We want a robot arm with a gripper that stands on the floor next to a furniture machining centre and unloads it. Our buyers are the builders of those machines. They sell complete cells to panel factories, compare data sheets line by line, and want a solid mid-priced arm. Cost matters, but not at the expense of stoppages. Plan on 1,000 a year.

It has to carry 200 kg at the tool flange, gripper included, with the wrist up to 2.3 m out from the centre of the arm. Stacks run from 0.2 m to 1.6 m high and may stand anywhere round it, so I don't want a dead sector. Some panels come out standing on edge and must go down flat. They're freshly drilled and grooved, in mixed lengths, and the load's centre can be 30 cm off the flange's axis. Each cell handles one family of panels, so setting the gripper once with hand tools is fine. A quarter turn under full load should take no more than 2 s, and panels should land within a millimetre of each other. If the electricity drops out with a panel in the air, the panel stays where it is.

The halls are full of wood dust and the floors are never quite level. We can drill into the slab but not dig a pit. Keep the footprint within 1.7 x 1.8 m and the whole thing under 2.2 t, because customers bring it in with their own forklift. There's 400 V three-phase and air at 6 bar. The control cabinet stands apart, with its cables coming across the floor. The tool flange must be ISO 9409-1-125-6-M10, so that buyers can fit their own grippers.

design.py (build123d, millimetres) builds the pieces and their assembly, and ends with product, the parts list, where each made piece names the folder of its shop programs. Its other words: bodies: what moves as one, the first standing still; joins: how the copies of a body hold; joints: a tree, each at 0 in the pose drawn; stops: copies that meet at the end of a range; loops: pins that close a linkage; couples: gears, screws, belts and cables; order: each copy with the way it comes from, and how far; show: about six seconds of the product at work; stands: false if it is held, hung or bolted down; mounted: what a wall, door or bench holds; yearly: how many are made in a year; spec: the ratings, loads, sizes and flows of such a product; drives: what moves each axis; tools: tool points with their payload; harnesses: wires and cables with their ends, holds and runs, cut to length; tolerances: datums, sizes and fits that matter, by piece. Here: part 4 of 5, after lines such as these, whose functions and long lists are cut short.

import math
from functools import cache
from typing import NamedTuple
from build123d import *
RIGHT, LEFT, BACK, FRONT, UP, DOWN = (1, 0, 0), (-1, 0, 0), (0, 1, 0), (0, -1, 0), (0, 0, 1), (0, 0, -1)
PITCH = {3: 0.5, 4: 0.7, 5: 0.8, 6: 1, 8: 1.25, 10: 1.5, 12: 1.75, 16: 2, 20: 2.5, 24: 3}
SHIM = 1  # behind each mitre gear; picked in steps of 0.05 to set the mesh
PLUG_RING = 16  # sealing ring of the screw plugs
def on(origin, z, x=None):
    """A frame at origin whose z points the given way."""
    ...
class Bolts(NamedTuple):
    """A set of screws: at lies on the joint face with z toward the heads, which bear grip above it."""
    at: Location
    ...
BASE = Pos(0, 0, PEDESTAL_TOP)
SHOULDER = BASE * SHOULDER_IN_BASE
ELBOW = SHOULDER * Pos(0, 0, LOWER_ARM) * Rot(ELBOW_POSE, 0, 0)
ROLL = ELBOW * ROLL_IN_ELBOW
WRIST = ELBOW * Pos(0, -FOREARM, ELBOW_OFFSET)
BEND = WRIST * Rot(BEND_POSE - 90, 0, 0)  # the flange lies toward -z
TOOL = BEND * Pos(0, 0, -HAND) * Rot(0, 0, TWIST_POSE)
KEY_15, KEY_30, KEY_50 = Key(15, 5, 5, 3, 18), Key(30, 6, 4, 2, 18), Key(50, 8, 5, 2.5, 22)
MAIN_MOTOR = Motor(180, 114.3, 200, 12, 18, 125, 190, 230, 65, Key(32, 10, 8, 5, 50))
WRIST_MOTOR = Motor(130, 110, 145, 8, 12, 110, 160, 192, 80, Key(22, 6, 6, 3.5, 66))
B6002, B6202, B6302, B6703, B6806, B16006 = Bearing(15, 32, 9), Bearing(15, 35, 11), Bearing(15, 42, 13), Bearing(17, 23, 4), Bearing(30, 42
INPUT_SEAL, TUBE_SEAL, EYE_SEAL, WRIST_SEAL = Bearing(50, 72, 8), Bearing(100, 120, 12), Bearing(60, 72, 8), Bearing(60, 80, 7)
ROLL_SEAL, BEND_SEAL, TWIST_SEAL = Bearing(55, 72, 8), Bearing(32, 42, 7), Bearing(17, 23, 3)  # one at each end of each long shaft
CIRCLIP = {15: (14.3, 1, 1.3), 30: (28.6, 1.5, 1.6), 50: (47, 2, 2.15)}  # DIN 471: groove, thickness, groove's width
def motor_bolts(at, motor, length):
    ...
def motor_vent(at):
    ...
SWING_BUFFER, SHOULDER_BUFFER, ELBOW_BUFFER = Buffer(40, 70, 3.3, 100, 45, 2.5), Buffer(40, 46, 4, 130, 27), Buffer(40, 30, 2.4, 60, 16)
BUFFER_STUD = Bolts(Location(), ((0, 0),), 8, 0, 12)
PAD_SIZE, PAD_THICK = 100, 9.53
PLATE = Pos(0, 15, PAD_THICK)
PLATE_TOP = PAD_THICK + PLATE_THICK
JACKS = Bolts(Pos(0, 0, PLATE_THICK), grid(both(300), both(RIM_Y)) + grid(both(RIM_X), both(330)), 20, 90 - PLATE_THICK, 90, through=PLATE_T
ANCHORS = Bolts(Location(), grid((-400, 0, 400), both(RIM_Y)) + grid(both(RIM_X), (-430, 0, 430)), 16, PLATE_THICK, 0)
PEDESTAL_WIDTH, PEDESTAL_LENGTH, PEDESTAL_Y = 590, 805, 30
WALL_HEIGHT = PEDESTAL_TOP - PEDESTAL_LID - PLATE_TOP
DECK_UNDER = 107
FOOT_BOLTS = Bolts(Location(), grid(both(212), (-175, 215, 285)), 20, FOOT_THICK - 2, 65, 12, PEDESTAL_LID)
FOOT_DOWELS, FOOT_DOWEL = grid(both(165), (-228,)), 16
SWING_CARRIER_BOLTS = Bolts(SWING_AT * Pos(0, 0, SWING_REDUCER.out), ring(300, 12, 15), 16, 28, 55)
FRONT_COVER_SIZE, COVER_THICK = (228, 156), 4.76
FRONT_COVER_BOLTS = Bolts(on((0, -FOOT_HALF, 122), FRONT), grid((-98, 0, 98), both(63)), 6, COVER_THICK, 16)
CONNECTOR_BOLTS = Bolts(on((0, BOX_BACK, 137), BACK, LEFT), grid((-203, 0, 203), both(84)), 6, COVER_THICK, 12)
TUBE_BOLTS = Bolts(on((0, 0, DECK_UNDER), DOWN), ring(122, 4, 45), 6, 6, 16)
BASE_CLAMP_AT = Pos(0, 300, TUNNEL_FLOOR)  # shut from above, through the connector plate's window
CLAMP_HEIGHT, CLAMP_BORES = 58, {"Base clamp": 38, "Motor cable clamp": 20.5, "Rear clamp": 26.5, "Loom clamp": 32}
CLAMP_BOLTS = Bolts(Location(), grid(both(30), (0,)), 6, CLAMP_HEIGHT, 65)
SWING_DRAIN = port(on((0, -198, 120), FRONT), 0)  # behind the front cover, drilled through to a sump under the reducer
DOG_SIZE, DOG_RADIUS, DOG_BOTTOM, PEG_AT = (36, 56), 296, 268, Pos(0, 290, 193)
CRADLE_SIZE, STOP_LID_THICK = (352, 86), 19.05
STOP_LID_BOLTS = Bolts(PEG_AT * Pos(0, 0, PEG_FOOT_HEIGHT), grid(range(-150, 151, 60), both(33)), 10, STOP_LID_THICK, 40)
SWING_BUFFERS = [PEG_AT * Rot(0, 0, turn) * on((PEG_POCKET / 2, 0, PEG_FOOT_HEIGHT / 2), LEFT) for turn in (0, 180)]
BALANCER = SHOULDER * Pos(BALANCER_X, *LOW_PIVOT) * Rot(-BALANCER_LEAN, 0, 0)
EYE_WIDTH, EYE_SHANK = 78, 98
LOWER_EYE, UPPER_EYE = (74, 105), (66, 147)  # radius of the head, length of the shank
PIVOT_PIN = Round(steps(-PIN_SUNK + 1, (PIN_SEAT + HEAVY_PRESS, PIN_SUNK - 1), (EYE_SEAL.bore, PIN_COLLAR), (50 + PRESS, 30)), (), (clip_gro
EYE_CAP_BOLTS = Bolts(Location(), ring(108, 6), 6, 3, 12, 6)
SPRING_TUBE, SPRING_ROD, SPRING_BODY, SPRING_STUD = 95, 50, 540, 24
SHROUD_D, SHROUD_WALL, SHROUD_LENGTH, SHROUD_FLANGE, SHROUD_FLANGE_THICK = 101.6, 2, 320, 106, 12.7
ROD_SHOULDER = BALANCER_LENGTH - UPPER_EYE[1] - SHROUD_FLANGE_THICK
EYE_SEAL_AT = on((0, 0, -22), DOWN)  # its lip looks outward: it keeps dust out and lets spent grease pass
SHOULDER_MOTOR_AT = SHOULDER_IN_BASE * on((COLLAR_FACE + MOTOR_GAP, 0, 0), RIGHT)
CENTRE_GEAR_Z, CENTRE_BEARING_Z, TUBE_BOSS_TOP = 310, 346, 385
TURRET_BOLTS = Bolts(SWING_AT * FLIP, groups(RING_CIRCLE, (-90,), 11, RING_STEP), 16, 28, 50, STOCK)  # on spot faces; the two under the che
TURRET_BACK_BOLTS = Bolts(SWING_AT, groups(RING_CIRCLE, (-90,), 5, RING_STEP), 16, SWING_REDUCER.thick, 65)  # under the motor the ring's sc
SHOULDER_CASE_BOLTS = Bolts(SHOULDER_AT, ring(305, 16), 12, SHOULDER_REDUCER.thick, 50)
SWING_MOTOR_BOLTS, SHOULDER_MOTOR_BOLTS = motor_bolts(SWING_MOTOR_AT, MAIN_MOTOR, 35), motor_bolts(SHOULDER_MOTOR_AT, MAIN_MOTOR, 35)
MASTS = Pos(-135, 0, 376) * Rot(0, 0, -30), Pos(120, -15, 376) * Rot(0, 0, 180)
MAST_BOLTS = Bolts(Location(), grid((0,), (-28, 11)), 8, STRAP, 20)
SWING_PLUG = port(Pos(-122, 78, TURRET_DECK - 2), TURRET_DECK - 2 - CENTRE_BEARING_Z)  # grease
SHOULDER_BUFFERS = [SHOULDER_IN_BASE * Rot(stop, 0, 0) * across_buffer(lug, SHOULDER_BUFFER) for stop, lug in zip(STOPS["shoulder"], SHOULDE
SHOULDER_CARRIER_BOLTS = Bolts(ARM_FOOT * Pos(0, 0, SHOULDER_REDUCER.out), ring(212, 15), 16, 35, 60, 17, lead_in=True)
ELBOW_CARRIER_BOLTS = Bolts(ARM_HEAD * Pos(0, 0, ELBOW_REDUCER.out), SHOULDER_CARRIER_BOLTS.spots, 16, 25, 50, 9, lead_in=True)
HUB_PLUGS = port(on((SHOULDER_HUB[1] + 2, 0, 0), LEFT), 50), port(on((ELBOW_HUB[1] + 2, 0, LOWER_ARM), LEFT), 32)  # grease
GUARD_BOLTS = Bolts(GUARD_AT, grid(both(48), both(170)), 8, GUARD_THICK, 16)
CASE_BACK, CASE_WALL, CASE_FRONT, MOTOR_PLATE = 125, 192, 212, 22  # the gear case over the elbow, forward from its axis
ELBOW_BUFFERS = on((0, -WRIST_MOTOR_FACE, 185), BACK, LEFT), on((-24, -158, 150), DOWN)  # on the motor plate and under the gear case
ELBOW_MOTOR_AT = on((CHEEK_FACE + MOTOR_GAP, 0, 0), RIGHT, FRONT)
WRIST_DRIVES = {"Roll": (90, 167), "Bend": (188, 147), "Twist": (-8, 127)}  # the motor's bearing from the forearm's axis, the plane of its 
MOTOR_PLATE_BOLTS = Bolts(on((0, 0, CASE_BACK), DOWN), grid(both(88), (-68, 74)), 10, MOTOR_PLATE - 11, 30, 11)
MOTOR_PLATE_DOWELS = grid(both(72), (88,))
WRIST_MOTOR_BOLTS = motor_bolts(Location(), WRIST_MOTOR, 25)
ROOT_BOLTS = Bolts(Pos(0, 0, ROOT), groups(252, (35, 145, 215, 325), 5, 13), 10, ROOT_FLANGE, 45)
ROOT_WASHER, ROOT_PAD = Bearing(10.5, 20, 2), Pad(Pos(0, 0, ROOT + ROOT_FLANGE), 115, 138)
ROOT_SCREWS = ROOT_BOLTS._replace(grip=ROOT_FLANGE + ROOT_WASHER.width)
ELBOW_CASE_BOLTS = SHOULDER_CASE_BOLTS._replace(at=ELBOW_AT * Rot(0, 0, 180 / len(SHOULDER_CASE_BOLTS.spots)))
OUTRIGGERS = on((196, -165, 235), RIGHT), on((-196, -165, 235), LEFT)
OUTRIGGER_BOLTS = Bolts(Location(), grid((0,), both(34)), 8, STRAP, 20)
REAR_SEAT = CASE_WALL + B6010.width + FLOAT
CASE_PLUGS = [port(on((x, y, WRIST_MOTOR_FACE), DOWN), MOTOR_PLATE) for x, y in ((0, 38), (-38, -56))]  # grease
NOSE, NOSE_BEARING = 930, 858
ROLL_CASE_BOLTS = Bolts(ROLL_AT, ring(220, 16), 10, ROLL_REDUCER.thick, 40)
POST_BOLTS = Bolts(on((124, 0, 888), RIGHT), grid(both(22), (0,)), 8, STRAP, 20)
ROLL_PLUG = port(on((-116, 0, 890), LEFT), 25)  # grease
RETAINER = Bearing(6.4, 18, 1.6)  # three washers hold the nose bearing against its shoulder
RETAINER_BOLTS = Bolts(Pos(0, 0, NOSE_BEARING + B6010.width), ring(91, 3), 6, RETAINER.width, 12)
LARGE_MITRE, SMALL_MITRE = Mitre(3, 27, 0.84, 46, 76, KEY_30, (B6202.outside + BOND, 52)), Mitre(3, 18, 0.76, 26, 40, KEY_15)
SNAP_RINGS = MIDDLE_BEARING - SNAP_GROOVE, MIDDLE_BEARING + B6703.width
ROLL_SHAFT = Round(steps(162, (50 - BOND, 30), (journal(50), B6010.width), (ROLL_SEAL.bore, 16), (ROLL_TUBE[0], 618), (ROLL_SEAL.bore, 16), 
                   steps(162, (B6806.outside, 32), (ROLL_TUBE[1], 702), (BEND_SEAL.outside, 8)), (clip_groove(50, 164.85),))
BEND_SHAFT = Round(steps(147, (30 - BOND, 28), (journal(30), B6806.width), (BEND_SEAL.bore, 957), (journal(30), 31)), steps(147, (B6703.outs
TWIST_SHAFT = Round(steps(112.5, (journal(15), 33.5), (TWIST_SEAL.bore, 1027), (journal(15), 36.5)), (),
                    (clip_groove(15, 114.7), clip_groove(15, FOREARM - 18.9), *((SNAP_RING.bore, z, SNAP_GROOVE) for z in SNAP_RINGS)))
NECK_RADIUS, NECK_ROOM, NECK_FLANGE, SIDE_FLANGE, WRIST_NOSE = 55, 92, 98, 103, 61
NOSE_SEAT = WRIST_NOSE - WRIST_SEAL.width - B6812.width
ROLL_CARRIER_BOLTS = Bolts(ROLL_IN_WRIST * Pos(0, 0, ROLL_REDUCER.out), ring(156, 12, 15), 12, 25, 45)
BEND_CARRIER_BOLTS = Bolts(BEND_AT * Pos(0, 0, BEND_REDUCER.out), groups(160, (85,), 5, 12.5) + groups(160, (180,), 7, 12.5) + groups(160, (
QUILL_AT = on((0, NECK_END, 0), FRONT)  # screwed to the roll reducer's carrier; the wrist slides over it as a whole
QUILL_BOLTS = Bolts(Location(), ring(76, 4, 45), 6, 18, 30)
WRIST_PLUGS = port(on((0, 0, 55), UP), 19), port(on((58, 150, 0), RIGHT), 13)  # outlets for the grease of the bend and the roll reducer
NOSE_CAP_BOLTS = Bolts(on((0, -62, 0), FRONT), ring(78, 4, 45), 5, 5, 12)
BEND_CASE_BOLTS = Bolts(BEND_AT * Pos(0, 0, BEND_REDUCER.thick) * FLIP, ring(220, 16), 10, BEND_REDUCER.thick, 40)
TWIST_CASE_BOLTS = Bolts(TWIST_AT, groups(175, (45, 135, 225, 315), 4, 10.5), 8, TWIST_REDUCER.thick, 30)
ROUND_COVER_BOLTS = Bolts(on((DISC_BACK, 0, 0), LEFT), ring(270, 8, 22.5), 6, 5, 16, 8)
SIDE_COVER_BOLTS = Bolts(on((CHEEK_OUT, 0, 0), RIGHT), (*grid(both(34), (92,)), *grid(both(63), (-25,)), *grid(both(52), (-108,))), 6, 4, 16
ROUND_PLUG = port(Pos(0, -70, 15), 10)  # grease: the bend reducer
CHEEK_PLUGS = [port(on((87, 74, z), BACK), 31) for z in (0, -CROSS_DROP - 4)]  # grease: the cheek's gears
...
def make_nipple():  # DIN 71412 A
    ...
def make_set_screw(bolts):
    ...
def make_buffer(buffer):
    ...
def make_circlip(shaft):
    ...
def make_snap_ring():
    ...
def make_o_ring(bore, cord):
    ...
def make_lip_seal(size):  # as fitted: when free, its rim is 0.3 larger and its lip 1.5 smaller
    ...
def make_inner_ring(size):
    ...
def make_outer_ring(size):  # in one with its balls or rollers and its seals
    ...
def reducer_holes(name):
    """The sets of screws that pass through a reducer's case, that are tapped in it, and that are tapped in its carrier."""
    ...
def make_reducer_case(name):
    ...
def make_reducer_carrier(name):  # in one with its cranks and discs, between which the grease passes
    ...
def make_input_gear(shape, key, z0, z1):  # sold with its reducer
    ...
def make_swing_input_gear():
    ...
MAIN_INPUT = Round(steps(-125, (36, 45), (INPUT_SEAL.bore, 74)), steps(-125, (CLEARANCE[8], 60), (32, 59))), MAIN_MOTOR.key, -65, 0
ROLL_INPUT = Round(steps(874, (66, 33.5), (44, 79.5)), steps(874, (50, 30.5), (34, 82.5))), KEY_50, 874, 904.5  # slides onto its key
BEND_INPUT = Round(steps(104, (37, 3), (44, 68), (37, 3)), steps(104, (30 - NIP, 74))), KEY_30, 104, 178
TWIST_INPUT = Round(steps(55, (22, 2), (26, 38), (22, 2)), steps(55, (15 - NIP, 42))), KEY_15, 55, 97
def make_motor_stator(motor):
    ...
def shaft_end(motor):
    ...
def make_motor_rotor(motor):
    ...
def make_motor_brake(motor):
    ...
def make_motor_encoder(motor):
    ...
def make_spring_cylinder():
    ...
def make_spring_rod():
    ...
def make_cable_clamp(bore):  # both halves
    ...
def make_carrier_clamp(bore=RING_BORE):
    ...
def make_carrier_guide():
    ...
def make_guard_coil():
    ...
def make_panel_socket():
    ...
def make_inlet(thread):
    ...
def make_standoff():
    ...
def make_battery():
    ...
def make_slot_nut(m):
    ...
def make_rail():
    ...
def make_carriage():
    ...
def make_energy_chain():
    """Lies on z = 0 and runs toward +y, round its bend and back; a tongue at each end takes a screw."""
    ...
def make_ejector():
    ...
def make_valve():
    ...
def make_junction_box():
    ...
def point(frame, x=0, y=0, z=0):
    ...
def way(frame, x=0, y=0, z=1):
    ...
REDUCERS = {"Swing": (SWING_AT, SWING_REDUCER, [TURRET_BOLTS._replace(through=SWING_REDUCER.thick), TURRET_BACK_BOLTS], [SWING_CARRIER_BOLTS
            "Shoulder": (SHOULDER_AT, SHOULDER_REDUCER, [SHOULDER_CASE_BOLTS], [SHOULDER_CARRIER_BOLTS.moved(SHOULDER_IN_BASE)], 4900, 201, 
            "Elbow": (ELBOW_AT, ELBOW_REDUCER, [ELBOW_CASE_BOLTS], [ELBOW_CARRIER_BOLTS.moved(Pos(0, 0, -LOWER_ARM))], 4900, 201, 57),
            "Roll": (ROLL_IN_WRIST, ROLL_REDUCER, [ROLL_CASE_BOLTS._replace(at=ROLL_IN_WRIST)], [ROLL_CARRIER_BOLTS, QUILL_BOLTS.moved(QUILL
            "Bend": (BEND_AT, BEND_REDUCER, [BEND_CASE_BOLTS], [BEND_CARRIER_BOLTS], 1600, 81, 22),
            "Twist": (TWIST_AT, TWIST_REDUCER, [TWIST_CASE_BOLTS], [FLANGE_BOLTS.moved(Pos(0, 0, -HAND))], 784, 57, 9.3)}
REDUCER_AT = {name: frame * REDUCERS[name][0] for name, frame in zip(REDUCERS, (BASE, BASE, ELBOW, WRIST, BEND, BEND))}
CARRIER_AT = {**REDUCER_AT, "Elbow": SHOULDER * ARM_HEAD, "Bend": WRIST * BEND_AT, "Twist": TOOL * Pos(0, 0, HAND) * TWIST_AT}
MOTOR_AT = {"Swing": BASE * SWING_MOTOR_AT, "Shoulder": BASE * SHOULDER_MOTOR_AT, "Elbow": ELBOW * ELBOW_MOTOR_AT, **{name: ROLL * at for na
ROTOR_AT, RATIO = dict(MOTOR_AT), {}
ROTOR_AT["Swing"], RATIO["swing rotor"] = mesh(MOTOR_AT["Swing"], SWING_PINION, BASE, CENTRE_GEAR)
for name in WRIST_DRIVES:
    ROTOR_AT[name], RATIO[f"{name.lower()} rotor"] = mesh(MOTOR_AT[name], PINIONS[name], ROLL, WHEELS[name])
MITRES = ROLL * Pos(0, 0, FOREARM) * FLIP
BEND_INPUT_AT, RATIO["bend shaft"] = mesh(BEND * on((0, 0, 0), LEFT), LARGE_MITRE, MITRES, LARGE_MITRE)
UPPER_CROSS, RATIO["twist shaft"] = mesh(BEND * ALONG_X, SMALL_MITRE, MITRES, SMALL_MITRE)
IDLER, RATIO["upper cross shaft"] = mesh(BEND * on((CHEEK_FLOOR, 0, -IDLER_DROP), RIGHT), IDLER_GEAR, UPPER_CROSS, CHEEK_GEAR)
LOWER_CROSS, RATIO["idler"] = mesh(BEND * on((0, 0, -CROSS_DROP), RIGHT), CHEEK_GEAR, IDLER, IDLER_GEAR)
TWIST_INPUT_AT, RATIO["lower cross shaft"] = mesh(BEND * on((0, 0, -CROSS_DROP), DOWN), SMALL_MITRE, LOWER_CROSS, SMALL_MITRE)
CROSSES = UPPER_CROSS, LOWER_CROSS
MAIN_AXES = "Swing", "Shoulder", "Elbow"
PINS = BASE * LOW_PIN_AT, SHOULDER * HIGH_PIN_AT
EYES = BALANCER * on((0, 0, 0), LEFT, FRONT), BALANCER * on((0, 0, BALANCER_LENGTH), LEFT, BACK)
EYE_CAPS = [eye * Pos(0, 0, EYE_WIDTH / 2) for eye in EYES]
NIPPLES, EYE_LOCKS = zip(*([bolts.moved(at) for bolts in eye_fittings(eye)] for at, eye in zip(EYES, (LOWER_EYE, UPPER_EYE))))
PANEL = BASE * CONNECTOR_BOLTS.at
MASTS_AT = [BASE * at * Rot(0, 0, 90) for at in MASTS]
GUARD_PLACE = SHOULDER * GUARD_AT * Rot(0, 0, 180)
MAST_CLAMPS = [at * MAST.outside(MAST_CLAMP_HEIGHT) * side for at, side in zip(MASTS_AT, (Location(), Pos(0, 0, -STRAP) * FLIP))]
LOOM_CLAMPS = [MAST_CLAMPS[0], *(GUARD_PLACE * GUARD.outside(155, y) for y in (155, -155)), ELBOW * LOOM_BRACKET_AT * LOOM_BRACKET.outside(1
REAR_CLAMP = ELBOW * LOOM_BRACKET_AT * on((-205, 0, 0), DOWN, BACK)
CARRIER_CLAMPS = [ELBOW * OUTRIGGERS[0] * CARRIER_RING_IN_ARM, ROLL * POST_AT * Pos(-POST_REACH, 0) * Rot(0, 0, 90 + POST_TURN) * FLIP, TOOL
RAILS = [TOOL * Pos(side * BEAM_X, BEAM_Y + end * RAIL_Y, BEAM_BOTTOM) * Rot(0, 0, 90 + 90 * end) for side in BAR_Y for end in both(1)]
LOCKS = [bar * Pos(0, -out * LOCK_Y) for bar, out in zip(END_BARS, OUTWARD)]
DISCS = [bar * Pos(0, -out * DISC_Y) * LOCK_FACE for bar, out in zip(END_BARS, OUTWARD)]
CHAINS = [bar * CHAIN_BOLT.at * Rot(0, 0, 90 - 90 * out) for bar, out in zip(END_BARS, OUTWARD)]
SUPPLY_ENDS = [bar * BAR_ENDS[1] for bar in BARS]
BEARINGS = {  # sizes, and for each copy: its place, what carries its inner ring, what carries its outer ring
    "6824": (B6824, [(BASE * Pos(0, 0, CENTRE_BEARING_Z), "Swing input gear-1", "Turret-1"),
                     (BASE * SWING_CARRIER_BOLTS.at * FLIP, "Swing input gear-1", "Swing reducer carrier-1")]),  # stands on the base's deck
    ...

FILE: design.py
SEALS = {  # sizes, and for each copy: its place, what it is pressed into
    "Tube seal": (TUBE_SEAL, [(BASE * on((0, 0, TUBE_BOSS_TOP - 1), DOWN), "Turret-1")]),
    "Input seal": (INPUT_SEAL, [(MOTOR_AT[name] * on((0, 0, -7), DOWN), housing) for name, housing in (("Shoulder", "Turret-1"), ("Elbow", "Elbow housing-1"))]),
    "Eye seal": (EYE_SEAL, [(EYES[0] * EYE_SEAL_AT, "Lower eye-1"), (EYES[1] * EYE_SEAL_AT, "Upper eye-1")]),
    "Roll shaft seal": (ROLL_SEAL, [(ROLL * on((0, 0, REAR_SEAT + ROLL_SEAL.width + 1), DOWN), "Elbow housing-1"), (ROLL * Pos(0, 0, NOSE_BEARING - ROLL_SEAL.width - 1), "Forearm-1")]),
    "Bend shaft seal": (BEND_SEAL, [(ROLL * on((0, 0, ROLL_SHAFT.inside[1][1]), DOWN), "Roll shaft-1"), (ROLL * Pos(0, 0, ROLL_SHAFT.inside[-2][1]), "Roll shaft-1")]),
    "Twist shaft seal": (TWIST_SEAL, [(ROLL * on((0, 0, BEND_SHAFT.outside[0][1] + TWIST_SEAL.width + 1), DOWN), "Bend shaft-1"),
                                      (ROLL * Pos(0, 0, BEND_SHAFT.outside[-1][1] - TWIST_SEAL.width - 1), "Bend shaft-1")]),
    "Wrist seal": (WRIST_SEAL, [(WRIST * on((WRIST_NOSE, 0, 0), LEFT), "Wrist base-1")])}
SMALL_MITRES, LARGE_MITRES = (MITRES, *CROSSES, TWIST_INPUT_AT), (MITRES, BEND_INPUT_AT)
SHAFTS = (ROLL, ROLL_SHAFT), (ROLL, BEND_SHAFT), (BEND_INPUT_AT, BEND_INPUT_SHAFT), (ROLL, TWIST_SHAFT), (UPPER_CROSS, CROSS_SHAFT), (LOWER_CROSS, CROSS_SHAFT), (TWIST_INPUT_AT, TWIST_INPUT_SHAFT)
KEYS = {f"Key {key.width}x{key.height}": (key, [at * key_at(key, z) for at, shaft in SHAFTS if KEY_PLACES[shaft][0] == key for z in KEY_PLACES[shaft][1]]) for key in (KEY_50, KEY_30, KEY_15)}
CIRCLIPS = {d: [at * Pos(0, 0, z) for at, shaft in (*((pin, PIVOT_PIN) for pin in PINS), *SHAFTS, (IDLER, IDLER_STUD)) for root, z, _ in shaft.grooves if root == CIRCLIP[d][0]] for d in CIRCLIP}
PINION_ENDS = [ROTOR_AT[name] * shaft_end(MAIN_MOTOR if name == "Swing" else WRIST_MOTOR).at for name in ("Swing", *WRIST_DRIVES)]

GEAR_ROOMS = {  # grease goes in at one port while the other is open: body, frame, port
    "swing": [("turret", BASE, SWING_PLUG), ("base", BASE, SWING_DRAIN)],
    "shoulder": [("lower arm", SHOULDER, HUB_PLUGS[0]), ("turret", BASE, motor_vent(SHOULDER_MOTOR_AT))],
    "elbow": [("lower arm", SHOULDER, HUB_PLUGS[1]), ("upper arm", ELBOW, motor_vent(ELBOW_MOTOR_AT))],
    "gear case": [("upper arm", ROLL, plug) for plug in CASE_PLUGS],
    # the roll and bend reducers are filled from behind, right through into the wrist base, and so are the upper mitre gears
    "roll": [("upper arm", ROLL, ROLL_PLUG), ("wrist base", WRIST, WRIST_PLUGS[1])], "bend": [("swing body", BEND * ROUND_COVER_BOLTS.at, ROUND_PLUG), ("wrist base", WRIST, WRIST_PLUGS[0])],
    "cheek": [("swing body", BEND, plug) for plug in CHEEK_PLUGS], "twist": [("swing body", BEND, TWIST_PLUG), ("gripper", TOOL, FLANGE_PLUG)]}
PORT_BODIES, GREASE_PORTS = zip(*((body, frame * plug.at) for ports in GEAR_ROOMS.values() for body, frame, plug in ports))
GAUGE_PORTS = [bar * GAUGE_PLUG.at for bar in BARS]

SCREWS = {  # ISO 4762, class 12.9: the set, and the frames that it stands in
    "Swing carrier screw": (SWING_CARRIER_BOLTS, BASE), "Cable tube screw": (TUBE_BOLTS, BASE), "Front cover screw": (FRONT_COVER_BOLTS, BASE),
    "Connector plate screw": (CONNECTOR_BOLTS, BASE), "Socket screw": (SOCKET_BOLTS, *(PANEL * at for at in SOCKETS_AT)), "Board screw": (BOARD_BOLTS, PANEL * BOARD_AT),
    "Battery screw": (BATTERY_BOLTS, PANEL * BATTERY_AT), "Turret screw": (TURRET_BOLTS, BASE), "Mast screw": (MAST_BOLTS, *(BASE * at for at in MASTS)),
    "Main motor screw": (motor_bolts(Location(), MAIN_MOTOR, SWING_MOTOR_BOLTS.length), *map(MOTOR_AT.get, MAIN_AXES)),
    "Wrist motor screw": (WRIST_MOTOR_BOLTS, *map(MOTOR_AT.get, WRIST_DRIVES)), "Pinion screw": (shaft_end(MAIN_MOTOR)._replace(at=Location()), *PINION_ENDS),
    "Input gear screw": (shaft_end(MAIN_MOTOR)._replace(grip=60, length=70), *map(ROTOR_AT.get, MAIN_AXES[1:])), "Earth screw": (EARTH_BOLT, PANEL),
    "Shoulder case screw": (SHOULDER_CASE_BOLTS, BASE), "Shoulder carrier screw": (SHOULDER_CARRIER_BOLTS, SHOULDER), "Guard screw": (GUARD_BOLTS, SHOULDER),
    "Elbow case screw": (ELBOW_CASE_BOLTS, ELBOW), "Elbow carrier screw": (ELBOW_CARRIER_BOLTS, SHOULDER), "Eye cap screw": (EYE_CAP_BOLTS, *EYE_CAPS),
    "Forearm screw": (ROOT_SCREWS, ROLL), "Motor plate screw": (MOTOR_PLATE_BOLTS, ROLL), "Bracket screw": (OUTRIGGER_BOLTS, *(ELBOW * at for at in OUTRIGGERS)),
    "Post screw": (POST_BOLTS, ROLL), "Roll case screw": (ROLL_CASE_BOLTS, ROLL), "Roll carrier screw": (ROLL_CARRIER_BOLTS, WRIST),
    "Bend case screw": (BEND_CASE_BOLTS, BEND), "Bend carrier screw": (BEND_CARRIER_BOLTS, WRIST), "Nose cap screw": (NOSE_CAP_BOLTS, WRIST),
    "Round cover screw": (ROUND_COVER_BOLTS, BEND), "Side cover screw": (SIDE_COVER_BOLTS, BEND), "Twist case screw": (TWIST_CASE_BOLTS, BEND),
    "Flange screw": (FLANGE_BOLTS, TOOL), "Tool screw": (TOOL_BOLTS, TOOL), "Adapter screw": (ADAPTER_BOLTS, TOOL), "Junction screw": (JUNCTION_BOLTS, TOOL),
    "Beam screw": (BEAM_BOLTS, TOOL), "Bridge screw": (BRIDGE_BOLTS, TOOL * BRIDGE_AT), "Spacer screw": (SPACER_BOLTS, *MIDDLE_BARS), "Rail screw": (RAIL_BOLTS, *RAILS),
    "Hanger screw": (CARRIAGE_BOLTS, *BARS), "Bar screw": (BAR_BOLTS, *BARS), "Lock screw": (LOCK_BOLTS, *LOCKS), "Lock foot screw": (LOCK_FOOT_BOLTS, *LOCKS),
    "Disc base screw": (DISC_BASE_BOLTS, *DISCS), "Disc screw": (DISC_BOLT, *DISCS), "Chain foot screw": (CHAIN_BOLT, *END_BARS),
    "Chain head screw": (CHAIN_TOP_BOLT, *END_BARS), "Lug screw": (CHAIN_LUG_BOLT, *END_BARS),
    "End cover screw": (END_COVER_BOLTS, *(bar * end for bar in BARS for end in BAR_ENDS)), "Valve screw": (VALVE_BOLTS, *SUPPLY_ENDS),
    "Turret back screw": (TURRET_BACK_BOLTS, BASE), "Stop lid screw": (STOP_LID_BOLTS, BASE), "Retainer screw": (RETAINER_BOLTS, ROLL), "Quill screw": (QUILL_BOLTS, WRIST * QUILL_AT),
    "Rail stop screw": (RAIL_STOP_BOLT, *RAILS), "Coil screw": (COIL_BOLTS, CARRIER_CLAMPS[0]), "Cartridge screw": (CARTRIDGE_BOLTS, *(BEND * at for at in CARTRIDGES)),
    "Clamp screw": (CLAMP_BOLTS, BASE * BASE_CLAMP_AT, MAST_CLAMPS[1], REAR_CLAMP, *LOOM_CLAMPS), "Carrier clamp screw": (RING_BOLTS, *CARRIER_CLAMPS)}


def slot_nut_places(*names):
    """Under each screw of these sets, lying along the beam."""
    places = [place for bolts, *frames in map(SCREWS.get, names) for place in bolts.places(*frames, lift=-bolts.grip - SLOT_LIP)]
    return [Plane(place.position, x_dir=way(TOOL, 0, 1, 0), z_dir=way(place)).location for place in places]


SLOT_NUTS = {8: slot_nut_places("Beam screw", "Bridge screw", "Spacer screw"), 5: slot_nut_places("Rail screw", "Rail stop screw", "Lock screw", "Disc base screw", "Lug screw")}


def each(places, piece):
    return [place * piece for place in places]


def screws(name, washer=None):
    bolts, *frames = SCREWS[name]
    return each(bolts.places(*frames), make_cap_screw(bolts.m, bolts.length, washer))


def rings(name, make):
    size, fitted = BEARINGS[name]
    return each((place for place, _, _ in fitted), make(size))


def seals(name):
    size, fitted = SEALS[name]
    return each((place for place, _ in fitted), make_lip_seal(size))


def valve_rings(name):
    z, bore = VALVE_RINGS[name]
    return each((end * Pos(0, z, BAR_COVER - VALVE_GLAND / 2) for end in SUPPLY_ENDS), make_o_ring(bore, VALVE_CORD))


def keys(name):
    key, places = KEYS[name]
    return each(places, make_key(key))


if __name__ == "__main__":
    assembly = Compound(children=[
        PLATE * make_floor_plate(),  # Floor plate-1
        *each(JACKS.places(PLATE, lift=-JACKS.length - PAD_THICK), make_levelling_pad()),  # Levelling pad
        *each(JACKS.places(PLATE), make_hex_bolt(JACKS.length)),  # Jack screw
        *each(JACKS.places(PLATE, lift=-JACKS.grip), make_nut(20, 30, 18)),  # Jack nut
        *each(ANCHORS.places(PLATE), make_anchor()),  # Anchor
        *each((Pos(0, PEDESTAL_Y) * Rot(0, 0, turn) * on((0, -PEDESTAL_LENGTH / 2, PLATE_TOP + WALL_HEIGHT / 2), BACK, LEFT) for turn in (0, 180)), make_pedestal_end()),  # Pedestal end
        *each((Pos(0, PEDESTAL_Y) * Rot(0, 0, turn) * on((-PEDESTAL_WIDTH / 2, 0, PLATE_TOP + WALL_HEIGHT / 2), RIGHT) for turn in (0, 180)), make_pedestal_side()),  # Pedestal side
        BASE * make_pedestal_top(),  # Pedestal top-1
        BASE * make_glide_sheet(),  # Glide sheet-1
        BASE * make_base(),  # Base-1
        *each(FOOT_BOLTS.places(BASE), make_washer(21, 37, 3)),  # Foot washer
        *each(FOOT_BOLTS.places(BASE, lift=3), make_hex_bolt(FOOT_BOLTS.length)),  # Foot bolt
        *each((BASE * Pos(x, y, -20) for x, y in FOOT_DOWELS), make_dowel(FOOT_DOWEL, 40)),  # Foot dowel
        BASE * PEG_AT * make_stop_peg(),  # Stop peg-1
        *each((BASE * at for at in SWING_BUFFERS), make_buffer(SWING_BUFFER)),  # Swing buffer
        BASE * STOP_LID_BOLTS.at * make_stop_lid(),  # Stop lid-1
        BASE * STOP_LID_BOLTS.at * Pos(0, 0, STOP_LID_THICK) * make_slot_cover(),  # Slot cover-1
        *each((BASE * at for at in SHOULDER_BUFFERS), make_buffer(SHOULDER_BUFFER)),  # Shoulder buffer
        *each((ELBOW * at for at in ELBOW_BUFFERS), make_buffer(ELBOW_BUFFER)),  # Elbow buffer
        BASE * FRONT_COVER_BOLTS.at * make_front_cover(),  # Front cover-1
        PANEL * make_connector_plate(),  # Connector plate-1
        *each((PANEL * at for at in SOCKETS_AT), make_panel_socket()),  # Panel socket
        PANEL * Pos(*AIR_INLET, COVER_THICK) * make_inlet(20),  # Air inlet-1
        PANEL * Pos(*SIGNAL_INLET, COVER_THICK) * make_inlet(16),  # Signal socket-1
        PANEL * Pos(*EARTH_STUD, COVER_THICK + EARTH_LUG) * make_nut(6, 10, 5.2),  # Earth nut-1
        PANEL * BOARD_AT * make_backup_board(),  # Backup board-1
        *each(BOARD_BOLTS.places(PANEL * BOARD_AT, lift=-BOARD_BOLTS.grip), make_standoff()),  # Standoff
        PANEL * BATTERY_AT * make_battery(),  # Encoder battery-1
        BASE * Pos(0, 0, DECK_UNDER) * make_cable_tube(),  # Cable tube-1
        BASE * make_swing_input_gear(),  # Swing input gear-1
        BASE * Pos(0, 0, CENTRE_GEAR_Z) * make_centre_gear(),  # Centre gear-1
        ROTOR_AT["Swing"] * make_swing_pinion(),  # Swing pinion-1
        BASE * make_turret(),  # Turret-1
        *seals("Tube seal"),  # Tube seal
        *seals("Input seal"),  # Input seal
        *seals("Eye seal"),  # Eye seal
        *seals("Roll shaft seal"),  # Roll shaft seal
        *seals("Bend shaft seal"),  # Bend shaft seal
        *seals("Twist shaft seal"),  # Twist shaft seal
        *seals("Wrist seal"),  # Wrist seal
        ROTOR_AT["Shoulder"] * make_input_gear(*MAIN_INPUT),  # Shoulder input gear-1
        ROTOR_AT["Elbow"] * make_input_gear(*MAIN_INPUT),  # Elbow input gear-1
        *each(map(MOTOR_AT.get, MAIN_AXES), make_motor_stator(MAIN_MOTOR)),  # Main motor stator
        *each(map(ROTOR_AT.get, MAIN_AXES), make_motor_rotor(MAIN_MOTOR)),  # Main motor rotor
        *each(map(MOTOR_AT.get, MAIN_AXES), make_motor_brake(MAIN_MOTOR)),  # Main motor brake
        *each(map(MOTOR_AT.get, MAIN_AXES), make_motor_encoder(MAIN_MOTOR)),  # Main motor encoder
        *each(map(MOTOR_AT.get, WRIST_DRIVES), make_motor_stator(WRIST_MOTOR)),  # Wrist motor stator
        *each(map(ROTOR_AT.get, WRIST_DRIVES), make_motor_rotor(WRIST_MOTOR)),  # Wrist motor rotor
        *each(map(MOTOR_AT.get, WRIST_DRIVES), make_motor_brake(WRIST_MOTOR)),  # Wrist motor brake
        *each(map(MOTOR_AT.get, WRIST_DRIVES), make_motor_encoder(WRIST_MOTOR)),  # Wrist motor encoder
        *each((end * Pos(0, 0, 1) for end in PINION_ENDS), make_washer(8.4, 38, 4)),  # Pinion washer
        SHOULDER * make_lower_arm(),  # Lower arm-1
        *each(PINS, make_pivot_pin()),  # Pivot pin
        *each(CIRCLIPS[50], make_circlip(50)),  # Circlip 50
        EYES[0] * make_lower_eye(),  # Lower eye-1
        EYES[1] * make_upper_eye(),  # Upper eye-1
        *each(EYE_CAPS, make_eye_cap()),  # Eye cap
        *each((nipple.at for nipple in NIPPLES), make_nipple()),  # Grease nipple
        *each((lock.at * Pos(0, 0, lock.length - (EYE_SHANK - SPRING_STUD) / 2) for lock in EYE_LOCKS), make_set_screw(EYE_LOCKS[0])),  # Eye set screw
        BALANCER * Pos(0, 0, LOWER_EYE[1]) * make_spring_cylinder(),  # Gas spring cylinder-1
        BALANCER * Pos(0, 0, ROD_SHOULDER) * make_spring_rod(),  # Gas spring rod-1
        BALANCER * Pos(0, 0, ROD_SHOULDER) * make_shroud_flange(),  # Shroud flange-1
        BALANCER * Pos(0, 0, ROD_SHOULDER) * make_shroud(),  # Shroud-1
        ELBOW * make_elbow_housing(),  # Elbow housing-1
        ROLL * make_motor_plate(),  # Motor plate-1
        *each((ROLL * Pos(x, y, CASE_BACK - 12) for x, y in MOTOR_PLATE_DOWELS), make_dowel(8, 24)),  # Plate dowel
        ROLL * make_forearm(),  # Forearm-1
        *each(RETAINER_BOLTS.places(ROLL, lift=-RETAINER.width), make_washer(*RETAINER)),  # Retaining washer
        ROLL * make_roll_shaft(),  # Roll shaft-1
        ROLL * make_bend_shaft(),  # Bend shaft-1
        ROLL * make_twist_shaft(),  # Twist shaft-1
        *each((ROLL * Pos(0, 0, z) for z in SNAP_RINGS), make_snap_ring()),  # Snap ring
        ROLL * Pos(0, 0, WRIST_DRIVES["Roll"][1]) * make_roll_wheel(),  # Roll wheel-1
        ROLL * Pos(0, 0, WRIST_DRIVES["Bend"][1]) * make_bend_wheel(),  # Bend wheel-1
        ROLL * Pos(0, 0, WRIST_DRIVES["Twist"][1]) * make_twist_wheel(),  # Twist wheel-1
        ROTOR_AT["Roll"] * make_roll_pinion(),  # Roll pinion-1
        ROTOR_AT["Bend"] * make_bend_pinion(),  # Bend pinion-1
        ROTOR_AT["Twist"] * make_twist_pinion(),  # Twist pinion-1
        ROLL * make_input_gear(*ROLL_INPUT),  # Roll input gear-1
        WRIST * QUILL_AT * make_quill(),  # Quill-1
        *each(LARGE_MITRES, make_large_mitre_gear()),  # Large mitre gear
        *each(SMALL_MITRES, make_small_mitre_gear()),  # Small mitre gear
        *each((at * Pos(0, 0, LARGE_MITRE.back) for at in LARGE_MITRES), make_washer(30.1, 42, SHIM)),  # Large shim
        *each((at * Pos(0, 0, SMALL_MITRE.back) for at in SMALL_MITRES), make_washer(15.1, 21, SHIM)),  # Small shim
        WRIST * make_wrist_base(),  # Wrist base-1
        WRIST * NOSE_CAP_BOLTS.at * make_nose_cap(),  # Nose cap-1
        BEND * make_swing_body(),  # Swing body-1
        BEND_INPUT_AT * make_bend_input_shaft(),  # Bend input shaft-1
        BEND_INPUT_AT * make_input_gear(*BEND_INPUT),  # Bend input gear-1
        *each(CIRCLIPS[30], make_circlip(30)),  # Circlip 30
        BEND * ROUND_COVER_BOLTS.at * make_round_cover(),  # Round cover-1
        BEND * ROUND_COVER_BOLTS.at * Pos(0, 0, -4) * make_o_ring(245, 3),  # Cover O-ring-1
        *each((BEND * at for at in CARTRIDGES), make_cartridge()),  # Cartridge
        *each((BEND * at * Pos(0, 0, CARTRIDGE_GROOVE[1] + CARTRIDGE_GROOVE[2] / 2) for at in CARTRIDGES), make_o_ring(*CARTRIDGE_RING)),  # Cartridge O-ring
        *each((at * Pos(0, 0, NOSE_SEAT + B6302.width) for at in CROSSES), make_washer(*CARTRIDGE_SPACER)),  # Bearing spacer
        *each(CROSSES, make_cross_shaft()),  # Cross shaft
        *each((at * Pos(0, 0, CARTRIDGE.outside[-1][1]) for at in CROSSES), make_cheek_gear()),  # Cheek gear
        IDLER * make_idler_stud(),  # Idler stud-1
        IDLER * Pos(0, 0, 5) * make_idler_gear(),  # Idler gear-1
        *each(CIRCLIPS[15], make_circlip(15)),  # Circlip 15
        BEND * SIDE_COVER_BOLTS.at * make_side_cover(),  # Side cover-1
        *each(GAUGE_PORTS, make_washer(GAUGE_PLUG.m, PLUG_RING, GAUGE_PLUG.grip)),  # Sealing ring
        *each((at * Pos(0, 0, GAUGE_PLUG.grip) for at in GREASE_PORTS), make_plug(True)),  # Grease plug
        *each(GAUGE_PLUG.places(*BARS), make_plug()),  # Gauge plug
        TWIST_INPUT_AT * make_twist_input_shaft(),  # Twist input shaft-1
        TWIST_INPUT_AT * make_input_gear(*TWIST_INPUT),  # Twist input gear-1
        TOOL * make_tool_flange(),  # Tool flange-1
        TOOL * Pos(*TOOL_PIN, -9) * make_dowel(10, 20),  # Tool dowel-1
        TOOL * make_adapter_hub(),  # Adapter hub-1
        TOOL * make_adapter_plate(),  # Adapter plate-1
        *each((TOOL * Pos(side * BEAM_X, BEAM_Y, BEAM_TOP - BEAM_CELL) for side in BAR_Y), make_beam()),  # Beam
        *each(SLOT_NUTS[8], make_slot_nut(8)),  # Slot nut M8
        *each(SLOT_NUTS[5], make_slot_nut(5)),  # Slot nut M5
        *each(RAILS, make_rail()),  # Rail

        *each(RAIL_STOP_BOLT.places(*RAILS, lift=-RAIL_STOP.width), make_washer(*RAIL_STOP)),  # Rail stop
        *each((bar * Pos(0, 0, HANGER_THICK + GUIDE_HEIGHT) for bar in END_BARS), make_carriage()),  # Carriage
        *each(MIDDLE_BARS, make_spacer_block()),  # Spacer block
        *each(BARS, make_hanger_plate()),  # Hanger plate
        *each(LOCKS, make_lock_bracket()),  # Lock bracket
        *each(DISCS, make_disc_base()),  # Disc base
        *each((disc * DISC_BOLT.at for disc in DISCS), make_stop_disc()),  # Stop disc
        *each(BARS, make_bar_body()),  # Bar body
        *each((bar * BAR_ENDS[0] for bar in BARS), make_end_cover()),  # End cover
        *each(SUPPLY_ENDS, make_supply_cover()),  # Supply cover
        *each((bar * end * GASKET_SEAT.at for bar in BARS for end in BAR_ENDS), make_cover_gasket()),  # Cover gasket
        *each((end * Pos(0, DUCT_Z, GASKET_SEAT.depth) for end in SUPPLY_ENDS), make_ejector()),  # Ejector
        *each(SUPPLY_ENDS, make_valve()),  # Valve
        *valve_rings("Air O-ring"),  # Air O-ring
        *valve_rings("Sensing O-ring"),  # Sensing O-ring
        *each((bar * on((0, EXHAUST_Y + 15, DUCT_Z), BACK) for bar in BARS), make_washer(*SILENCER)),  # Silencer
        *each((bar * Pos(0, 0, -BAR_HEIGHT - FOAM_THICK) for bar in BARS), make_foam_pad()),  # Foam pad
        *each(CHAINS, make_energy_chain()),  # Energy chain
        *each((bar * CHAIN_LUG_AT for bar in END_BARS), make_chain_lug()),  # Chain lug
        TOOL * JUNCTION_BOLTS.at * make_junction_box(),  # Junction box-1
        TOOL * BRIDGE_AT * make_clamp_bridge(),  # Clamp bridge-1
        *each(MASTS_AT, make_cable_mast()),  # Cable mast
        GUARD_PLACE * make_loom_guard(),  # Loom guard-1
        ELBOW * LOOM_BRACKET_AT * make_loom_bracket(),  # Loom bracket-1
        ELBOW * OUTRIGGERS[0] * make_carrier_arm(),  # Carrier arm-1
        ROLL * POST_AT * make_carrier_post(),  # Carrier post-1
        *each(CARRIER_CLAMPS[::2], make_carrier_clamp()),  # Carrier clamp
        CARRIER_CLAMPS[1] * make_carrier_guide(),  # Carrier guide-1
        CARRIER_CLAMPS[0] * COIL_BOLTS.at * make_guard_coil(),  # Guard coil-1
        BASE * BASE_CLAMP_AT * make_cable_clamp(CLAMP_BORES["Base clamp"]),  # Base clamp-1
        MAST_CLAMPS[1] * make_cable_clamp(CLAMP_BORES["Motor cable clamp"]),  # Motor cable clamp-1
        REAR_CLAMP * make_cable_clamp(CLAMP_BORES["Rear clamp"]),  # Rear clamp-1
        *each(LOOM_CLAMPS, make_cable_clamp(CLAMP_BORES["Loom clamp"])),  # Loom clamp
        REDUCER_AT["Swing"] * make_reducer_case("Swing"),  # Swing reducer case-1
        CARRIER_AT["Swing"] * make_reducer_carrier("Swing"),  # Swing reducer carrier-1
        REDUCER_AT["Shoulder"] * make_reducer_case("Shoulder"),  # Shoulder reducer case-1
        CARRIER_AT["Shoulder"] * make_reducer_carrier("Shoulder"),  # Shoulder reducer carrier-1
        REDUCER_AT["Elbow"] * make_reducer_case("Elbow"),  # Elbow reducer case-1
        CARRIER_AT["Elbow"] * make_reducer_carrier("Elbow"),  # Elbow reducer carrier-1
        REDUCER_AT["Roll"] * make_reducer_case("Roll"),  # Roll reducer case-1
        CARRIER_AT["Roll"] * make_reducer_carrier("Roll"),  # Roll reducer carrier-1
        REDUCER_AT["Bend"] * make_reducer_case("Bend"),  # Bend reducer case-1
        CARRIER_AT["Bend"] * make_reducer_carrier("Bend"),  # Bend reducer carrier-1
        REDUCER_AT["Twist"] * make_reducer_case("Twist"),  # Twist reducer case-1
        CARRIER_AT["Twist"] * make_reducer_carrier("Twist"),  # Twist reducer carrier-1
        *rings("6824", make_inner_ring),  # Bearing 6824 inner ring
        *rings("6824", make_outer_ring),  # Bearing 6824 outer ring
        *rings("22210", make_inner_ring),  # Bearing 22210 inner ring
        *rings("22210", make_outer_ring),  # Bearing 22210 outer ring
        *rings("6010", make_inner_ring),  # Bearing 6010 inner ring
        *rings("6010", make_outer_ring),  # Bearing 6010 outer ring
        *rings("6806", make_inner_ring),  # Bearing 6806 inner ring
        *rings("6806", make_outer_ring),  # Bearing 6806 outer ring
        *rings("6703", make_inner_ring),  # Bearing 6703 inner ring
        *rings("6703", make_outer_ring),  # Bearing 6703 outer ring
        *rings("6812", make_inner_ring),  # Bearing 6812 inner ring
        *rings("6812", make_outer_ring),  # Bearing 6812 outer ring
        *rings("6202", make_inner_ring),  # Bearing 6202 inner ring
        *rings("6202", make_outer_ring),  # Bearing 6202 outer ring
        *rings("6302", make_inner_ring),  # Bearing 6302 inner ring
        *rings("6302", make_outer_ring),  # Bearing 6302 outer ring
        *rings("16006", make_inner_ring),  # Bearing 16006 inner ring
        *rings("16006", make_outer_ring),  # Bearing 16006 outer ring
        *rings("6002", make_inner_ring),  # Bearing 6002 inner ring
        *rings("6002", make_outer_ring),  # Bearing 6002 outer ring
        *keys("Key 8x5"),  # Key 8x5
        *keys("Key 6x4"),  # Key 6x4
        *keys("Key 5x5"),  # Key 5x5
        *screws("Swing carrier screw"),  # Swing carrier screw
        *screws("Cable tube screw"),  # Cable tube screw
        *screws("Front cover screw"),  # Front cover screw
        *screws("Connector plate screw"),  # Connector plate screw
        *screws("Socket screw"),  # Socket screw
        *screws("Board screw"),  # Board screw
        *screws("Battery screw"),  # Battery screw
        *screws("Turret screw"),  # Turret screw
        *screws("Mast screw"),  # Mast screw
        *screws("Main motor screw"),  # Main motor screw
        *screws("Wrist motor screw"),  # Wrist motor screw
        *screws("Pinion screw"),  # Pinion screw
        *screws("Input gear screw"),  # Input gear screw
        *screws("Earth screw"),  # Earth screw
        *screws("Shoulder case screw"),  # Shoulder case screw
        *screws("Shoulder carrier screw"),  # Shoulder carrier screw
        *screws("Guard screw"),  # Guard screw
        *screws("Elbow case screw"),  # Elbow case screw
        *screws("Elbow carrier screw"),  # Elbow carrier screw
        *screws("Eye cap screw"),  # Eye cap screw
        *screws("Forearm screw", ROOT_WASHER),  # Forearm screw
        *screws("Motor plate screw"),  # Motor plate screw
        *screws("Bracket screw"),  # Bracket screw
        *screws("Post screw"),  # Post screw
        *screws("Roll case screw"),  # Roll case screw
        *screws("Roll carrier screw"),  # Roll carrier screw
        *screws("Bend case screw"),  # Bend case screw
        *screws("Bend carrier screw"),  # Bend carrier screw
        *screws("Nose cap screw"),  # Nose cap screw
        *screws("Round cover screw"),  # Round cover screw
        *screws("Side cover screw"),  # Side cover screw
        *screws("Twist case screw"),  # Twist case screw
        *screws("Flange screw"),  # Flange screw
        *screws("Tool screw"),  # Tool screw
        *screws("Adapter screw"),  # Adapter screw
        *screws("Junction screw"),  # Junction screw
        *screws("Beam screw"),  # Beam screw
        *screws("Bridge screw"),  # Bridge screw
        *screws("Spacer screw"),  # Spacer screw
        *screws("Rail screw"),  # Rail screw
        *screws("Hanger screw"),  # Hanger screw
        *screws("Bar screw"),  # Bar screw
        *screws("Lock screw"),  # Lock screw
        *screws("Lock foot screw"),  # Lock foot screw
        *screws("Disc base screw"),  # Disc base screw
        *screws("Disc screw"),  # Disc screw
        *screws("Chain foot screw"),  # Chain foot screw
        *screws("Chain head screw"),  # Chain head screw
        *screws("Lug screw"),  # Lug screw
        *screws("End cover screw"),  # End cover screw
        *screws("Valve screw"),  # Valve screw
        *screws("Clamp screw"),  # Clamp screw
        *screws("Carrier clamp screw"),  # Carrier clamp screw
        *screws("Turret back screw"),  # Turret back screw
        *screws("Stop lid screw"),  # Stop lid screw
        *screws("Retainer screw"),  # Retainer screw
        *screws("Quill screw"),  # Quill screw
        *screws("Rail stop screw"),  # Rail stop screw
        *screws("Coil screw"),  # Coil screw
        *screws("Cartridge screw"),  # Cartridge screw
    ])


# ================================================================ the pieces
GREY, PLATE_GREY, BLACK, GREEN = "#8b897f paint", "#858585 paint", "#18181b paint", "#2f6b2a paint"
IRON, STEEL, GEAR_STEEL, SHAFT_STEEL, ALLOY = "ductile iron", "mild steel S235", "case-hardening steel 16MnCr5", "alloy steel 42CrMo4", "aluminium 6061-T6"
# The A356 castings are heat-treated to T6 by the foundry, and the flange's "brass" is yellow zinc
MADE = [(IRON, GREY, "Base, Turret, Lower arm, Lower eye, Upper eye, Wrist base"), ("aluminium A356", GREY, "Elbow housing, Forearm, Swing body"),
        (STEEL, PLATE_GREY, "Floor plate, Levelling pad, Pedestal end, Pedestal side, Pedestal top"),
        (STEEL, GREY, "Front cover, Connector plate, Shroud, Shroud flange, Cable mast, Loom bracket, Carrier post, Stop lid"), (STEEL, "#3c3d3e paint", "Loom guard"),
        (STEEL, "zinc steel", "Carrier arm, Clamp bridge, Chain lug"), ("steel C45", "blackened steel", "Cable tube, Quill, Cartridge"), ("steel C45", "brass", "Tool flange"),
        (GEAR_STEEL, "steel", "Centre gear, Swing pinion, Roll pinion, Bend pinion, Twist pinion, Roll wheel, Bend wheel, Twist wheel, Cheek gear, Idler gear, Large mitre gear, Small mitre gear"),
        (SHAFT_STEEL, "steel", "Roll shaft, Bend shaft, Twist shaft, Cross shaft, Bend input shaft, Twist input shaft, Idler stud, Pivot pin"), (SHAFT_STEEL, "blackened steel", "Stop peg"),
        (ALLOY, GREY, "Motor plate, Round cover, Side cover, Nose cap, Eye cap"), (ALLOY, GREEN, "End cover, Supply cover"),
        (ALLOY, "aluminium", "Adapter hub, Adapter plate, Hanger plate, Spacer block, Lock bracket, Stop disc"), ("aluminium 6063-T6", "aluminium", "Beam, Bar body"),
        ("acetal (POM)", "#d8d2bc plastic", "Disc base"), ("PET", "white plastic", "Glide sheet, Slot cover"), ("foam", "black rubber", "Foam pad"), ("rubber NBR", "black rubber", "Cover gasket"), ("FR4", "green plastic", "Backup board")]
pieces = {name: {"folder": name.lower().replace(" ", "_"), "material": material, "finish": finish} for material, finish, names in MADE for name in names.split(", ")}


def threads(bolts):
    return [{"male": False, "d": bolts.m, "pitch": bolts.pitch, "from": point(place), "to": point(place, z=-bolts.tap_depth)} for place in bolts.places(lift=-bolts.grip)]


def stud(d, z0, z1, pitch=None):
    return [{"male": True, "d": d, "pitch": pitch or PITCH[d], "from": [0, 0, z0], "to": [0, 0, z1]}]


def unit(name, material, finish, grams=None, **more):
    return {"bought": name, "material": material, "finish": finish, **({"grams": round(grams, 1)} if grams else {}), **more}


pieces["Floor plate"]["threads"] = threads(JACKS)
for name, (bolts, *_) in SCREWS.items():
    pieces[name] = {"bought": f"ISO4762 M{bolts.m}x{bolts.length}"}
for name in ("Turret", "Front cover", "Shoulder carrier", "Elbow carrier", "Eye cap", "Roll case", "Roll carrier", "Bend carrier", "Nose cap", "Round cover", "Side cover", "Twist case"):
    pieces[f"{name} screw"]["finish"] = "#77756c paint"  # painted with the arm
for name in ("Pinion", "Input gear", "Mast", "Guard", "Bracket", "Post", "Bridge", "Clamp", "Hanger", "Bar", "Lug", "Chain foot", "Chain head", "Retainer", "Quill", "Cartridge"):  # they turn, shake, or have a short grip
    pieces[f"{name} screw"]["bought"] += " with thread lock"
pieces["Main motor screw"]["bought"] += " with thread sealant"  # their holes open into the grease
for name, (size, _) in BEARINGS.items():
    kind = {"22210": "spherical roller", "6703": "shielded deep groove ball", **dict.fromkeys(("6824", "6202", "16006"), "open deep groove ball")}.get(name, "sealed deep groove ball")
    kind += f" bearing {name} C3, {size.bore} x {size.outside} x {size.width}"  # C3, as the press fits take up clearance
    pieces[f"Bearing {name} inner ring"], pieces[f"Bearing {name} outer ring"] = unit(kind, "bearing steel", "steel"), unit(kind, "bearing steel", "steel")
for name, (key, _) in KEYS.items():
    pieces[name] = unit(f"parallel key DIN 6885 A {key.width} x {key.height} x {key.length}", "steel C45", "steel")
for name, (size, _) in SEALS.items():
    pieces[name] = unit(f"rotary shaft seal {size.bore} x {size.outside} x {size.width}, type A, nbr", "rubber", "black rubber")
for shaft in CIRCLIP:
    pieces[f"Circlip {shaft}"] = unit(f"external circlip DIN 471, {shaft} mm shaft", "spring steel", "blackened steel", flexible=True)
for name, (_, reducer, _, _, torque, ratio, kg) in REDUCERS.items():
    in_case, in_carrier = ([thread for bolts in sets for thread in threads(bolts)] for sets in reducer_holes(name)[1:])
    kind = f"two-stage cycloidal reducer with main bearings and seal, {reducer.flange} mm, {torque} N m, ratio {ratio}, for the {name.lower()} axis"
    pieces[f"{name} reducer case"] = unit(kind, "steel", GREY, 310 * kg, **({"threads": in_case} if in_case else {}))
    pieces[f"{name} reducer carrier"] = unit(kind, "steel", "steel", (610 if name == "Swing" else 670) * kg, threads=in_carrier)
    pieces[f"{name} input gear"] = unit(kind, "steel", "blackened steel", (80 if name == "Swing" else 14) * kg)
for name, motor, kg, kind in (("Main", MAIN_MOTOR, 27, "AC servo motor 4.5 kW 400 V, 29 N m, 4000 rpm, with shaft seal, 24 V brake 50 N m and absolute encoder"),
                              ("Wrist", WRIST_MOTOR, 11, "AC servo motor 1.8 kW 400 V, 11.5 N m, 4000 rpm, with shaft seal, 24 V brake 20 N m and absolute encoder")):
    pieces[f"{name} motor stator"], pieces[f"{name} motor brake"] = unit(kind, "steel", BLACK, 480 * kg), unit(kind, "steel", BLACK, 210 * kg)
    pieces[f"{name} motor rotor"] = unit(kind, "steel", "steel", 290 * kg, threads=threads(shaft_end(motor)))
    pieces[f"{name} motor encoder"] = unit(kind, "aluminium", BLACK, 20 * kg)
GAS_SPRING, GUIDE = "nitrogen gas spring 95 / 50, stroke 200, 25 kN", f"profile rail and carriage 20, standard, {RAIL_LENGTH} long, 17.8 kN"
pieces |= {
    "Jack screw": {"bought": f"ISO4017 M20x{JACKS.length}", "finish": "blackened steel"}, "Jack nut": {"bought": "ISO4032 M20", "finish": "blackened steel"},
    "Foot bolt": {"bought": f"ISO4017 M20x{FOOT_BOLTS.length}", "finish": "blackened steel"}, "Foot washer": {"bought": "ISO7089 M20", "finish": "blackened steel"},
    "Foot dowel": {"bought": "ISO2338 16x40"}, "Plate dowel": {"bought": "ISO2338 8x24"}, "Tool dowel": {"bought": "ISO2338 10x20"},
    "Anchor": unit("bonded floor anchor M16 with nut and washer", "steel", "zinc steel"), "Pinion washer": unit("shaft end washer 8.4 x 38 x 4", "steel", "zinc steel"),
    "Cover O-ring": {"bought": "ORING 245x3"}, **{name: {"bought": f"ORING {bore}x{VALVE_CORD}"} for name, (_, bore) in VALVE_RINGS.items()},
    "Forearm screw": unit(f"socket cap screw M{ROOT_BOLTS.m}x{ROOT_BOLTS.length} with captive hardened washer {ROOT_WASHER.outside} x {ROOT_WASHER.width}", "steel", "#77756c paint",
                          threads=stud(ROOT_BOLTS.m, -ROOT_WASHER.width, -ROOT_BOLTS.length)),
    "Retaining washer": unit("large washer 6.4 x 18 x 1.6", "steel", "zinc steel"),
    "Large shim": unit("shim ring DIN 988 30 x 42", "steel", "steel"), "Small shim": unit("shim ring DIN 988 15 x 21", "steel", "steel"),
    "Grease nipple": unit("grease nipple DIN 71412 A, M6", "steel", "zinc steel", threads=stud(6, 0, -5.5)), "Eye set screw": {"bought": "ISO4026 M8x16"},
    **{f"{name} buffer": unit(f"crush buffer {size.d} x {size.height}, steel with polyurethane cap, {size.kilonewtons} kN over {size.stroke} mm, with M8 stud", "steel", GREY,
                              threads=stud(BUFFER_STUD.m, 0, -BUFFER_STUD.length)) for name, size in zip(MAIN_AXES, (SWING_BUFFER, SHOULDER_BUFFER, ELBOW_BUFFER))},
    "Rail stop": unit("spacer sleeve 5.3 x 9 x 15", "steel", "zinc steel"), "Silencer": unit("through-flow silencer sleeve 10 x 20.5 x 150", "foam", "black rubber"),
    "Guard coil": unit("wire kink guard with flange, for a 66 mm cable carrier", "steel", "zinc steel"),
    **{name: unit(kind, STEEL, "zinc steel", grams, threads=stud(12, -2.25, -12, GAUGE_PLUG.pitch)) for name, kind, grams in (
        ("Gauge plug", "screw plug DIN908 M12x1.5, steel, hexagon socket 6", 13.4), ("Grease plug", "screw plug M12x1.5 with captive sealing ring, steel, hexagon socket 6", 14.6))},
    "Sealing ring": unit("flat sealing ring DIN 7603 12 x 16 x 1.5, copper, for M12", "copper", "copper"), "Earth nut": {"bought": "ISO4032 M6"},
    "Snap ring": unit("external snap ring SW 17, without lugs", "spring steel", "blackened steel", flexible=True),
    "Cartridge O-ring": {"bought": "ORING {}x{}".format(*CARTRIDGE_RING)}, "Bearing spacer": unit("ground spacer sleeve 15 x 21 x 10", "steel", "steel"),
    "Gas spring cylinder": unit(GAS_SPRING, "steel", GREY, 15000, threads=stud(SPRING_STUD, 0, -30)),
    "Gas spring rod": unit(GAS_SPRING, "steel", "chrome", 5600, threads=stud(SPRING_STUD, SHROUD_FLANGE_THICK, SHROUD_FLANGE_THICK + 30)),
    "Panel socket": unit("heavy-duty panel socket, size 24 B, modular, 500 V, with crimp contacts", "aluminium", "grey paint", 220),
    "Air inlet": unit("push-in bulkhead fitting M20x1.5, 12 mm tube", "brass", "nickel", threads=stud(20, 0, -16, INLET_PITCH)),
    "Signal socket": unit("circular panel socket M16x1.5, 17 pins", "brass", "nickel", threads=stud(16, 0, -16, INLET_PITCH)),
    "Standoff": unit("hexagon standoff M3 x 10, male-female", "brass", "brass", threads=stud(3, -10, -14.5) + threads(Bolts(Location(), ((0, 0),), 3, 0, 0, through=7))),
    "Encoder battery": unit("primary lithium cell ER17500 3.6 V in a holder, with leads", "plastic", "black plastic", 30),
    "Rail": unit(GUIDE, "bearing steel", "steel", 930),
    "Carriage": unit(GUIDE, "bearing steel", "blackened steel", 300, threads=threads(CARRIAGE_BOLTS._replace(at=on((0, 0, -GUIDE_HEIGHT), DOWN), through=7))),
    "Ejector": unit("multistage vacuum ejector cartridge, 6 bar, 75 kPa", "plastic", "yellow plastic", 30, threads=stud(12, 0, 10)),
    "Valve": unit("solenoid valve 3/2, normally open, 24 V 2 W, with vacuum switch", "aluminium", "#a9a69c paint", 150),  # the bar holds on when the 24 V fails
    "Junction box": unit("six-way air and signal distributor, 24 V, 8 bar", "plastic", "black plastic", 800),
    "Energy chain": unit("energy chain 20 x 14, radius 48, with end links", "PA6", "black plastic"),
    "Carrier clamp": unit("hinged mounting clamp for a 66 mm cable carrier", "PA6", "#26272a plastic", threads=threads(RING_BOLTS) + threads(COIL_BOLTS)),
    "Carrier guide": unit("hinged gliding feed-through for a 66 mm cable carrier", "PA6", "#26272a plastic", threads=threads(RING_BOLTS) + threads(COIL_BOLTS)),
    **{name: unit(f"split block cable clamp, {bore} mm", "PP", "black plastic") for name, bore in CLAMP_BORES.items()},
    **{f"Slot nut M{m}": unit(f"T-slot nut for profile, slot 10, M{m}, drop-in with ball, steel", "mild steel", "zinc steel", {8: 17.7, 5: 19.9}[m],
                              threads=threads(Bolts(Pos(0, 0, 1.8), ((0, 0),), m, 0, 0, through=9.3))) for m in SLOT_NUTS}}

# ================================================================ order of assembly; each step also enters its copies in their body
bodies, joins = {"base": []}, []


def numbered(name, last, first=1):
    return [f"{name}-{k}" for k in range(first, last + 1)]


def put(body, copies, side=UP, travel=400, press=None, weld=(), glue=None, **more):
    """One step. copies: a name, a list, or {copy: body} for a unit whose parts move."""
    copies = [copies] if isinstance(copies, str) else copies
    for copy in copies:
        bodies.setdefault(body or copies[copy], []).append(copy)
        joins.extend([copy, other, "weld"] for other in weld)
        joins.extend([copy, other, kind] for other, kind in ((press, "press"), (glue, "glue")) if other)
    return {"put": list(copies), **(more or {"from": list(side), "travel": travel})}


def move(side, travel):
    return [travel * v for v in side]


def against(side):
    return move(side, -1)


def screw(body, name, *sets, at_once=None, further=()):
    """Drives the named screws in each frame that they stand in; further gives the rest of the way for those that are hard to reach."""
    bolts, *frames = SCREWS[name]
    count = len(bolts.spots)
    batch = at_once or count
    return [put(body, numbered(name, first + batch - 1, first), path=[move(way(frames[k] * bolts.at), bolts.length + bolts.sink + 2), *(further[first] if first in further else ())])
            for k in sets or range(len(frames)) for first in range(count * k + 1, count * (k + 1) + 1, batch)]


def plug(body, k):
    """Shuts one port: the grease ports count first, then the bars' gauge ports."""
    out, bar, travel = way([*GREASE_PORTS, *GAUGE_PORTS][k - 1]), k - len(GREASE_PORTS), 100 if body == "swing body" else 25
    return [put(body, copy, out, travel) for copy in ([f"Sealing ring-{bar}", f"Gauge plug-{bar}"] if bar > 0 else [f"Grease plug-{k}"])]
